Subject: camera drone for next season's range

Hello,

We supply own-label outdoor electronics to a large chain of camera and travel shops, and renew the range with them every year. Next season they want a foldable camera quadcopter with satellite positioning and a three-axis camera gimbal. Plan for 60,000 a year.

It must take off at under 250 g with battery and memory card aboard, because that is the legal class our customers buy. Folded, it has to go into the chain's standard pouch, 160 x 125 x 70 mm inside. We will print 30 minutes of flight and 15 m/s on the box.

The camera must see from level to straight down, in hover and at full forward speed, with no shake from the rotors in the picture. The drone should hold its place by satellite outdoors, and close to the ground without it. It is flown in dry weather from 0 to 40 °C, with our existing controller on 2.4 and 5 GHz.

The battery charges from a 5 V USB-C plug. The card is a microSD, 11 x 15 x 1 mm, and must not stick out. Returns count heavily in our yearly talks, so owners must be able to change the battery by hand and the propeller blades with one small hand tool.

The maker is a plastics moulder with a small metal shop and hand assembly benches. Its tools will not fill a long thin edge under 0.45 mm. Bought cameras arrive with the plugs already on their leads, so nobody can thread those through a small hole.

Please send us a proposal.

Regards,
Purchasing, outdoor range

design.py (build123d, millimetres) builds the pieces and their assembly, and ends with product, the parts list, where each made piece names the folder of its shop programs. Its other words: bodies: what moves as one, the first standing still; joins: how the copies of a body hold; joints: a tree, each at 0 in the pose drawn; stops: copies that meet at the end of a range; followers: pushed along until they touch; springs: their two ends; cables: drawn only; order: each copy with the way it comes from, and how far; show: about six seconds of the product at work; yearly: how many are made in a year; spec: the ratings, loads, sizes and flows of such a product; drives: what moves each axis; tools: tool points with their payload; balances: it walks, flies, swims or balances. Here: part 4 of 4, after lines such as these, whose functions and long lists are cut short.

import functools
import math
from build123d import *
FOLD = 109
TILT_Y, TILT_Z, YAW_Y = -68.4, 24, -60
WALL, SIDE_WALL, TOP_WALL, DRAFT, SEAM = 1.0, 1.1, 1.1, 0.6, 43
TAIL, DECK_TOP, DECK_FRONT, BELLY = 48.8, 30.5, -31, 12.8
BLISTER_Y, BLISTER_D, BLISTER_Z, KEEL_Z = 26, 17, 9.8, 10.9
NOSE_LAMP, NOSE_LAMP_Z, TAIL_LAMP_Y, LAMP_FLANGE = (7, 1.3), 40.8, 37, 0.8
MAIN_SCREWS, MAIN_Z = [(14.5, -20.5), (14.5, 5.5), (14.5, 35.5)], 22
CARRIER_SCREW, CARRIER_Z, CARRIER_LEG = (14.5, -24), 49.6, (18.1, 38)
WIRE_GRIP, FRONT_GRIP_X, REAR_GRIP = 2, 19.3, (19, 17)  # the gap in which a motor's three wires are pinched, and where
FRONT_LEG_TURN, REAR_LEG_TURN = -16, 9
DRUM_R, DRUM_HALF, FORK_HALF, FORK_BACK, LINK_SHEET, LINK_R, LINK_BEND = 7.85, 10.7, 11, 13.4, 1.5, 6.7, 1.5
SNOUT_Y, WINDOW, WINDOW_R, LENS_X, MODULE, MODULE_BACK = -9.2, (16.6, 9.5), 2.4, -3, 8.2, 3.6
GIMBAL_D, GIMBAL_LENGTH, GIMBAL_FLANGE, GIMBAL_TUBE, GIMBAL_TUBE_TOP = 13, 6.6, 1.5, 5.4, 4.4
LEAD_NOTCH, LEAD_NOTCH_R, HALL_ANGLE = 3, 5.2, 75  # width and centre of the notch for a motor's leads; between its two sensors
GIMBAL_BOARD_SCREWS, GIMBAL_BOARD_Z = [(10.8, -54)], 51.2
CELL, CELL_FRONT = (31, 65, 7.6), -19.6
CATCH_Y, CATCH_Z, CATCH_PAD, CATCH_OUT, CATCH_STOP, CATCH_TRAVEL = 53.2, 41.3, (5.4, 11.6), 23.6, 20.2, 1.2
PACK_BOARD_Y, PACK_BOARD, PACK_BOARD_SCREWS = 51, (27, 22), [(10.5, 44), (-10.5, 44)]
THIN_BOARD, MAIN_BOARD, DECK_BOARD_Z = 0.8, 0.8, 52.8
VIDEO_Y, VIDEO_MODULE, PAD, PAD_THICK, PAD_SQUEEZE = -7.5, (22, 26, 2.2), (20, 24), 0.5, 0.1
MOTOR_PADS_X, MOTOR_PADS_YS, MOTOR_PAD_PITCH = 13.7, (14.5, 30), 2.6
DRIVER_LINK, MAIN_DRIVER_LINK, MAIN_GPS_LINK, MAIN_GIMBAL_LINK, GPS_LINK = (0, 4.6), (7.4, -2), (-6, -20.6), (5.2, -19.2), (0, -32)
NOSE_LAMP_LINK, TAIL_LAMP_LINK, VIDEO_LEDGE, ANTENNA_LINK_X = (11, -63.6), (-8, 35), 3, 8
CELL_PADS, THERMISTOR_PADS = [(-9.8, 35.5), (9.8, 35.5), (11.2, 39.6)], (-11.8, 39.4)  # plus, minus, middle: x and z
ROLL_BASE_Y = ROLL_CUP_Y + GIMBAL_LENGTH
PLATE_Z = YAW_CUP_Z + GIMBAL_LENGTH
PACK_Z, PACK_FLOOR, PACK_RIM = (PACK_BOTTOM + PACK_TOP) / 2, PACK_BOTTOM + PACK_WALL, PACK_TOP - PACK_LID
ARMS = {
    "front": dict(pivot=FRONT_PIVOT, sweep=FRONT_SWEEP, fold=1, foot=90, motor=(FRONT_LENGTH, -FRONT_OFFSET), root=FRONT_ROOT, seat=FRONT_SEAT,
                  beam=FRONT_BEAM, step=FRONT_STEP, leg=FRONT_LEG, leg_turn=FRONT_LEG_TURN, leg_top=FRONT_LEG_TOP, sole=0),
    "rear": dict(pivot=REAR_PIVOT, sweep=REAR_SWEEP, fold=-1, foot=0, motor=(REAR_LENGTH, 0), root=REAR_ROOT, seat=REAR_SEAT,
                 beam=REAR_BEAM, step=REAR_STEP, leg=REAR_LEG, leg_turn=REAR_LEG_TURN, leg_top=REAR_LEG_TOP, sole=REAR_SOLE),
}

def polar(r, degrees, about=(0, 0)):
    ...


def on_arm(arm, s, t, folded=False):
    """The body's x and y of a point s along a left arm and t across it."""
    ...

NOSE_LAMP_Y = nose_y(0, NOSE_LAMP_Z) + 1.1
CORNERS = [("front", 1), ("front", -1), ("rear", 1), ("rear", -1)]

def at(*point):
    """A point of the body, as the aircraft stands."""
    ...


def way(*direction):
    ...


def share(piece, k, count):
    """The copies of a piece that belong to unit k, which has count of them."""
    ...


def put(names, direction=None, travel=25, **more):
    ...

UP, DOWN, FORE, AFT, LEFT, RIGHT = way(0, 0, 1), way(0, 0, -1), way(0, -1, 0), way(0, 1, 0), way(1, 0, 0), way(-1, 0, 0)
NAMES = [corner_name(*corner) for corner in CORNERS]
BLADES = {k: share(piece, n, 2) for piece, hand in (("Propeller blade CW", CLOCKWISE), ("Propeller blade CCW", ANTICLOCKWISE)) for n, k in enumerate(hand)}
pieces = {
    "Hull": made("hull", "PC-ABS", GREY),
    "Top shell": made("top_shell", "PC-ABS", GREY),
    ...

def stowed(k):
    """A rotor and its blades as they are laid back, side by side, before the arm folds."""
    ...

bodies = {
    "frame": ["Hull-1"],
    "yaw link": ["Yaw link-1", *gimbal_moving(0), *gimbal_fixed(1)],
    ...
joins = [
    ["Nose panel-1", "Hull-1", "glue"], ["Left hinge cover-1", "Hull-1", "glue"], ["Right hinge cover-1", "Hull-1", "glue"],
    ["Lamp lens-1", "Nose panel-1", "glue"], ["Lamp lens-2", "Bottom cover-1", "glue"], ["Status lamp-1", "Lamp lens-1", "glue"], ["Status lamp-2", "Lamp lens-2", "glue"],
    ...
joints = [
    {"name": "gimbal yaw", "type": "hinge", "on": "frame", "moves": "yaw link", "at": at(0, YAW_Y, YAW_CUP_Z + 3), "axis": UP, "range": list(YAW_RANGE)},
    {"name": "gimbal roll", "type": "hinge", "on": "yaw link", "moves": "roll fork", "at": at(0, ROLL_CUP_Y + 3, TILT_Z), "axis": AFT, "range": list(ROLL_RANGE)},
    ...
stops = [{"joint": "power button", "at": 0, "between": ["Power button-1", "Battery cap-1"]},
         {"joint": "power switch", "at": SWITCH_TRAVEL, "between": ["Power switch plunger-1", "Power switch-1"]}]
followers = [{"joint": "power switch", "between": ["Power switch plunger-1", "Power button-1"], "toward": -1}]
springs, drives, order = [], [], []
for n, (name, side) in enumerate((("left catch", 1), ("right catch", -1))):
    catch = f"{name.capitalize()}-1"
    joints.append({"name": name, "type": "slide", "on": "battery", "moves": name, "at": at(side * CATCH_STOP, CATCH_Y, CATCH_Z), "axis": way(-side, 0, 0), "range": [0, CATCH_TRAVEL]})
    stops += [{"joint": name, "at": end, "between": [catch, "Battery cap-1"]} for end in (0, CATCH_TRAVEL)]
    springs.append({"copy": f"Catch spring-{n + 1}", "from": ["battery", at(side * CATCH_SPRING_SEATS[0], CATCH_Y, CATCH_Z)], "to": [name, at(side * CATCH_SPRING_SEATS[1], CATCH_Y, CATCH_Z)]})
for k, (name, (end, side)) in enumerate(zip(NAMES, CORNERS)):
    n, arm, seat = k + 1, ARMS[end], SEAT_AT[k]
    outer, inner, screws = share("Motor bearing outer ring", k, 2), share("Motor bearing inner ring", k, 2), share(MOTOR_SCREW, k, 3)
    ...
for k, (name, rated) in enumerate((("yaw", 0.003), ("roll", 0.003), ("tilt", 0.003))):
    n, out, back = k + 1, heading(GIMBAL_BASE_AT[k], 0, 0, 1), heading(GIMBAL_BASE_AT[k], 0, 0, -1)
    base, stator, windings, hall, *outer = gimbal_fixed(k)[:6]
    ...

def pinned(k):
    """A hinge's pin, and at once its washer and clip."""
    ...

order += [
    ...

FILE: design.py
    {"group": "heat sink", "steps": [put("Heat sink-1"), put("Thermal pad-1", UP)]},
    {"group": "driver board", "steps": [put("Motor driver board-1"), put("Battery plug-1", DOWN)]},
    {"group": "GPS board", "steps": [put("GPS board-1"), put("GPS patch antenna-1", UP)]},
    {"group": "nose", "steps": [put("Nose panel-1"), put("Lamp lens-1", AFT), put("Status lamp-1", AFT)]},
    {"group": "bottom cover", "steps": [put("Bottom cover-1"), put("Lamp lens-2", UP), put("Status lamp-2", UP)]},
    {"group": "battery board", "steps": [put("Battery board-1"), put("Battery socket-1", FORE), put(["Power switch-1", "Power switch plunger-1"], AFT)]},
    {"group": "cells", "steps": [put("Battery cell-1"), put("Battery cell-2", UP)]},
    {"group": "left catch", "steps": [put("Left catch-1"), put("Catch spring-1", RIGHT)]},
    {"group": "right catch", "steps": [put("Right catch-1"), put("Catch spring-2", LEFT)]},
    {"group": "battery cap", "steps": [put("Battery cap-1"), put("Gauge lens-1", FORE), put("Power button-1", FORE), put("@left catch", FORE), put("@right catch", FORE)]},
    # the cells' leads are soldered from behind the board, before the cap goes on
    {"group": "battery", "steps": [put("Battery case-1"), put("@cells", UP), put("Battery lid-1", UP), put("@battery board", AFT), put(share("Battery board screw", 0, 2), AFT),
                                   put("@battery cap", AFT), put(share("Battery cap screw", 0, 2), FORE, 10)]},
    # camera and antennas are plugged in before the heat sink covers their sockets, each lamp before its shell closes
    {"group": "aircraft", "steps": [
        put("Hull-1"),
        put("@rear left arm", LEFT), *pinned(2), put("@rear right arm", RIGHT), *pinned(3), put("@front left arm", UP, 60), *pinned(0), put("@front right arm", UP, 60), *pinned(1),
        put(["Left hinge cover-1", "Right hinge cover-1"], DOWN, 35),
        put("@main board", path=[[0.6 * v for v in FORE], [25 * v for v in DOWN]]), put(share("Main board screw", 0, 2), DOWN),
        put("@gimbal", UP, 50), put(share("Mount screw", 0, 4), UP), put("@heat sink", DOWN), put(share("Heat sink screw", 0, 4), DOWN),
        put("Board carrier-1", UP, 35), put(share("Carrier screw", 0, 2), UP), put("@driver board", UP), put("@GPS board", UP), put(share("Deck board screw", 0, 8), UP),
        put("@nose", FORE), put("Top shell-1", UP, 40), put(share("Shell screw", 0, 4), DOWN, 35),
        put("@bottom cover", DOWN), put(share("Cover screw", 0, 4), DOWN),
        put([blade for k in range(4) for blade in BLADES[k]], UP), put(share("Blade screw", 0, 8), UP),
    ]},
    put("@battery"),
    put("@aircraft", FORE, 80, aside={"Left catch-1": [-CATCH_TRAVEL, 0, 0], "Right catch-1": [CATCH_TRAVEL, 0, 0]}),
]


def cable(d, finish, *runs, cores=((0, 0),), side=(1, 0, 0), pads=None):
    """The cores of a cable through runs of points, each run on one body. They lie across it as given, and may fan out to pads along y."""
    bodies, points = zip(*((body, Vector(p)) for body, *run in runs for p in run))
    legs = [(b - a).normalized() for a, b in zip(points, points[1:])]
    ahead = [(a + b).normalized() for a, b in zip([legs[0], *legs], [*legs, legs[-1]])]
    sides = [Vector(side)]
    for to in ahead:
        sides.append((sides[-1] - to * sides[-1].dot(to)).normalized())
    drawn = []
    for k, (u, v) in enumerate(cores):
        places = [p + (s * u + to.cross(s) * v) * d for p, to, s in zip(points, ahead, sides[1:])]
        if pads:
            places[-2:] = [p + Vector(0, pads[k] * fan, 0) for p, fan in zip(points[-2:], (0.8, 1))]
        drawn.append({"d": d, "finish": finish, "through": [[body, at(*p), way(*to)] for body, p, to in zip(bodies, places, ahead)]})
    return drawn


PAIR, TRIPLE, RIBBON = ([(k - (count - 1) / 2, 0) for k in range(count)] for count in (2, 3, 4))
TWISTED = [polar(0.58, 120 * k) for k in range(3)]


def in_arm(end, side, *points):
    return [(side * x, y, z) for s, t, z in points for x, y in [on_arm(ARMS[end], s, t)]]


def on_side(side, *points):
    return [(side * x, y, z) for x, y, z in points]


# Rails and cables
#   VBAT  7.7 V from two cells through the battery board's protection transistors, its 20 A fuse and the blade connector: 4.4 A in the mean, 14 A at peak
#         1.2 A of it to the main board, on three ways of the 15-way flat cable that also carries the motors' commands
#   USB   5 V 2 A to the battery board's charger, which fills and balances the cells to 4.4 V each
#   5 V   1 A from the main board's step-down converter: video module, and the 3.3 V regulator
#   3.3 V 0.3 A on the main board: flight controller, inertial sensor, barometer, flow and range sensor, card, GPS board, tail lamp
#   3.3 V 0.1 A on the gimbal board: its controller, the Hall encoders, the camera's inertial sensor, the nose lamp
#   3.3 V 0.05 A on the driver board: its four controllers
#   rotor motors   the driver board's four bridges, run sensorless by U1 to U4, 3.5 A each from the rail and 4 A in the windings at peak: three wires through each arm,
#                  pinched in the body behind the hinge's loop
#   gimbal motors  U2 to U4 of the gimbal board, 0.3 A each, and their Hall encoders on its analogue inputs: one flexible circuit, branching; each branch is laid
#                  into its motor's notch from the side
#   camera's gyro  the gimbal controller's I2C bus, 1 MHz, read 2000 times a second: the last branch of that circuit, through the slit tilt pivot
#   camera         the video module's input: micro-coax bundle through the slit tilt pivot
#   lamps          a 3-way plug each, on the main and the gimbal board, with a loop of slack
#   antennas       the video module's two sockets: a coax through each front arm
#   stop           the flight controller raises the drivers' DRVOFF line; the power button and a short open the battery's transistors
VIDEO_SOCKETS_Y, VIDEO_SOCKETS_Z = VIDEO_Y - (VIDEO_MODULE[1] + VIDEO_LEDGE) / 2, MAIN_Z - THIN_BOARD - 0.7
cables = []
for name, (end, side) in zip(NAMES, CORNERS):
    arm, pads = f"{name} arm", MOTOR_PADS_YS[end == "rear"]
    solder = [(17.6, pads - 1.5, 53.5), (15.6, pads, 55.2), (MOTOR_PADS_X, pads, 54.1)]
    phases = dict(cores=TWISTED, side=(0, 0, 1), pads=(-MOTOR_PAD_PITCH, 0, MOTOR_PAD_PITCH))
    if end == "front":
        outboard = in_arm(end, side, (70.4, -1.6, 46.5), (60, 0, 47), (30, 0, 48), (15, 0, 48.5), (9, 2.8, 48.6), (6, 7.4, 48.6))
        inboard = on_side(side, (20.2, -32.4, 48.6), (FRONT_GRIP_X - 0.1, -28, 48.2), (FRONT_GRIP_X, CARRIER_SCREW[1], 48), (19.2, -19, 47.8), (19.15, -8, 47.5), (19.15, 3, 48.2), (19.15, 8, 50.6), *solder)
        leg = [polar(r, FRONT_LEG_TURN, ARMS[end]["motor"]) for r in (8.6, 8.2, 7.6, 5)]
        cables += cable(0.8, "grey rubber", (arm, *in_arm(end, side, (*leg[0], 34), (*leg[1], 39), (*leg[2], 42), (*leg[3], 43.15), (72, -2, 43.3), (60, 0, 44.6), (30, 0, 45.4), (15, 0, 46), (9, 2.8, 46.4), (6, 7.4, 46.4))),
                        ("frame", *on_side(side, (21.5, -33.4, 46), (19.6, -33.6, 42), (18.8, -34, 32), (14, -34, 21), (8.5, -30.5, 18), (ANTENNA_LINK_X, -26, 19.8), (ANTENNA_LINK_X, VIDEO_SOCKETS_Y - 0.9, VIDEO_SOCKETS_Z))))
    else:
        outboard = in_arm(end, side, (74.6, 0, 22.8), (62, 0, 23.4), (30, 0, 24), (15, 0, 24), (9, -2.8, 24), (5.6, -8, 24))
        inboard = on_side(side, (22.4, 26, 24.4), (19.4, 23.4, 24.8), (19, 18.2, 26.4), (*REAR_GRIP, DECK_TOP - WALL / 2), (19.1, 18.4, 38), (19.15, 22, 46), (19.15, 25, 50.6), *solder)
    cables += cable(0.95, "black rubber", (arm, *outboard), ("frame", *inboard), **phases)
    cables += cable(2.3, "black plastic", (arm, *outboard[-3:]), ("frame", inboard[0]))
board_top, main_top, gimbal_top = DECK_BOARD_Z + THIN_BOARD, MAIN_Z + MAIN_BOARD, GIMBAL_BOARD_Z + THIN_BOARD
FLEX, LEADS_R, CELL_END = "#b87a1e plastic", LEAD_NOTCH_R - 0.4, CELL_FRONT + CELL[1]
(link_x, link_y), (tail_x, tail_y), (nose_x, nose_link_y) = MAIN_DRIVER_LINK, TAIL_LAMP_LINK, NOSE_LAMP_LINK
cables += [
    *cable(0.3, "white plastic", ("frame", (link_x + 4.4, link_y, main_top + 0.6), (16, link_y, main_top + 0.9), (19.2, link_y, 26.5), (19.6, link_y, DECK_TOP), (20.4, link_y, 40), (20.5, link_y, 48),
                                  (19, link_y, 53), (14, link_y, 55.4), (4, link_y - 1, 55.4), (0.4, link_y - 0.6, 55), (DRIVER_LINK[0], DRIVER_LINK[1] - 4.4, board_top + 0.6)), cores=RIBBON, side=(0, 1, 0)),
    *cable(0.6, "white rubber", ("frame", (MAIN_GPS_LINK[0], -24, main_top + 1.5), (MAIN_GPS_LINK[0], -27, 27), (-4, -27.6, 34), (-1, -31, 44), (*GPS_LINK, DECK_BOARD_Z - 4.3)), cores=RIBBON),
    *cable(0.3, FLEX, ("frame", (MAIN_GIMBAL_LINK[0], -23.9, main_top + 0.6), (MAIN_GIMBAL_LINK[0], -26.5, 26), (5, -27.5, 34), (4.5, -32, 43.5), (2, -38, 47.5), (0, -39.2, 51.2), (0, -40.9, gimbal_top + 0.6)), cores=RIBBON),
    *cable(0.3, FLEX, ("frame", (0, -68, gimbal_top + 0.6), (0, -70, 51.4), (0, -69.6, 48), (0, -67.4, PLATE_Z - 0.9), (0, YAW_Y - LEADS_R, PLATE_Z - 1)), cores=RIBBON),
    *cable(0.3, FLEX, ("frame", (3, -68, gimbal_top + 0.6), (3, -70.4, 51), (3, -70, 46), (8.6, -66.4, 45), (11.4, YAW_Y, 44.8)),
           ("yaw link", (9.4, -53.4, 43), (7.6, -49.4, 38.4), (3.4, -47.8, 34.6), (0, -47.6, 31.8), (0, ROLL_BASE_Y - 0.8, TILT_Z + LEADS_R)), cores=PAIR),
    *cable(0.3, FLEX, ("frame", (3.8, -68, gimbal_top + 0.6), (3.8, -70.6, 51), (3.8, -70.4, 46), (9.2, -66.9, 45), (12.2, YAW_Y, 44.8)),
           ("yaw link", (10.2, -53, 43), (8.4, -49.2, 38.2), (6, -48.6, 33)),
           ("roll fork", (9, -50.4, 28), (12.6, -52.4, 24.6), (13.5, -56, 24), (13.6, -61, 23.6), (13.6, -65.6, 21.6), (13.2, TILT_Y, TILT_Z - LEADS_R), (11.5, TILT_Y, TILT_Z - LEADS_R),
            (FORK_HALF - GIMBAL_FLANGE, TILT_Y, TILT_Z - LEADS_R)), cores=PAIR),
    *cable(0.3, FLEX, ("frame", (-3, -68, gimbal_top + 0.6), (-3, -70.4, 51), (-3, -70, 46), (-8.6, -66.4, 45), (-11.4, YAW_Y, 44.8)),
           ("yaw link", (-9.4, -53.4, 43), (-7.8, -49.2, 38.2), (-6, -48.6, 33)),
           ("roll fork", (-9, -50.4, 28), (-12.6, -52.4, 25.2), (-13.5, -56, 24.9), (-13.6, -61, 24.9), (-13.8, TILT_Y + 1.6, TILT_Z + 0.7), (-12.6, TILT_Y, TILT_Z + 0.6)),
           ("camera", (-10, TILT_Y, TILT_Z + 0.6), (LENS_X - MODULE / 2, TILT_Y, TILT_Z + 0.8))),
    *cable(0.4, "black rubber", ("camera", (LENS_X - MODULE / 2, TILT_Y, TILT_Z - 0.2), (-10, TILT_Y, TILT_Z - 0.2)),
           ("roll fork", (-12.6, TILT_Y, TILT_Z - 0.2), (-13.8, TILT_Y + 1.6, TILT_Z - 0.2), (-13.6, -60, TILT_Z - 0.2), (-13.4, -53.6, TILT_Z - 0.2), (-11.5, -48.5, 23)),
           ("yaw link", (-8.4, -43.4, 21)), ("frame", (-3.5, -36, 17.6), (-1, -29, 17.8), (0, -25.6, 20), (0, VIDEO_SOCKETS_Y - 1.1, VIDEO_SOCKETS_Z)), cores=TWISTED, side=(0, 0, 1)),
    *cable(0.4, "black rubber", ("frame", (0, NOSE_LAMP_Y + 2.2, NOSE_LAMP_Z), (1, -75.4, 42), (6, -75, 47), (14, -74.4, 50.6), (18.5, -69, 51.6), (17.4, nose_link_y - 0.8, 52.4), (15, nose_link_y, gimbal_top + 0.8),
                                 (nose_x + 1.6, nose_link_y, gimbal_top + 0.8)), cores=TRIPLE),
    *cable(0.4, "black rubber", ("frame", (0, TAIL_LAMP_Y, KEEL_Z + WALL + 2.2), (1, TAIL_LAMP_Y + 0.4, 15.6), (7, TAIL_LAMP_Y + 2, 16.6), (8, 43, 17.4), (0, 44.4, 18), (-7, 42.6, 18.6),
                                 (tail_x, tail_y + 4, MAIN_Z - 1.8), (tail_x, tail_y + 1.4, MAIN_Z - 1.4)), cores=TRIPLE),
]
plus, minus, middle = CELL_PADS
for d, finish, (x, z), tab in ((1.8, "red rubber", plus, 41), (1.8, "black rubber", minus, 35.5), (0.8, "white rubber", middle, 37), (0.8, "white rubber", middle, 41),
                               *((0.5, "black rubber", (THERMISTOR_PADS[0], THERMISTOR_PADS[1] + k * 0.7), PACK_FLOOR + CELL[2] + k * 0.3) for k in (1, -1))):
    cables += cable(d, finish, ("battery", (x, CELL_END, tab), (x, (CELL_END + PACK_BOARD_Y) / 2, (tab + z) / 2), (x, PACK_BOARD_Y, z)))

spin = lambda turns: {f"{name} rotor": 360 * turns for name in NAMES}
stow = {joint: angle for k in range(4) for joint, angle in stowed(k).items()}
product = {
    "name": "Foldable GPS camera quadcopter drone with three-axis gimbal",
    "yearly": 60000,
    "pieces": pieces,
    "bodies": bodies,
    "joins": joins,
    "joints": joints,
    "stops": stops,
    "followers": followers,
    "springs": springs,
    "drives": drives,
    "tools": [{"on": "Camera case-1", "at": at(LENS_X, TILT_Y + SNOUT_Y, TILT_Z), "payload_kg": 0}],
    "balances": True,
    "cables": cables,
    "order": order,
    "show": [
        {"move": {**spin(2), "gimbal yaw": 20, "gimbal roll": -25, "gimbal tilt": -30}, "seconds": 1, "steady": True},
        {"move": {**spin(5), "gimbal yaw": -20, "gimbal roll": 25, "gimbal tilt": 30}, "seconds": 1, "steady": True},
        {"move": {**spin(8), "gimbal yaw": 0, "gimbal roll": 0, "gimbal tilt": 90}, "seconds": 1, "steady": True},
        {"move": {**{f"{name} rotor": 360 * 10 + stow[f"{name} rotor"] for name in NAMES}, "gimbal tilt": 0}, "seconds": 1},
        {"move": {joint: angle for joint, angle in stow.items() if "blade" in joint}, "seconds": 0.6},
        {"move": {f"{name} fold": FOLD for name in NAMES[2:]}, "seconds": 0.7},
        {"move": {f"{name} fold": FOLD for name in NAMES[:2]}, "seconds": 0.7},
        {"move": {f"{name} fold": 0 for name in NAMES[:2]}, "seconds": 0.7},
        {"move": {f"{name} fold": 0 for name in NAMES[2:]}, "seconds": 0.7},
        {"move": {joint: 0 for joint in stow if "blade" in joint}, "seconds": 0.5},
    ],
    "spec": {"grams": 244, "volts": 7.7, "watts": 34, "run_hours": 0.45, "use": "outdoor", "celsius": [0, 40], "rpm": 10000},
}
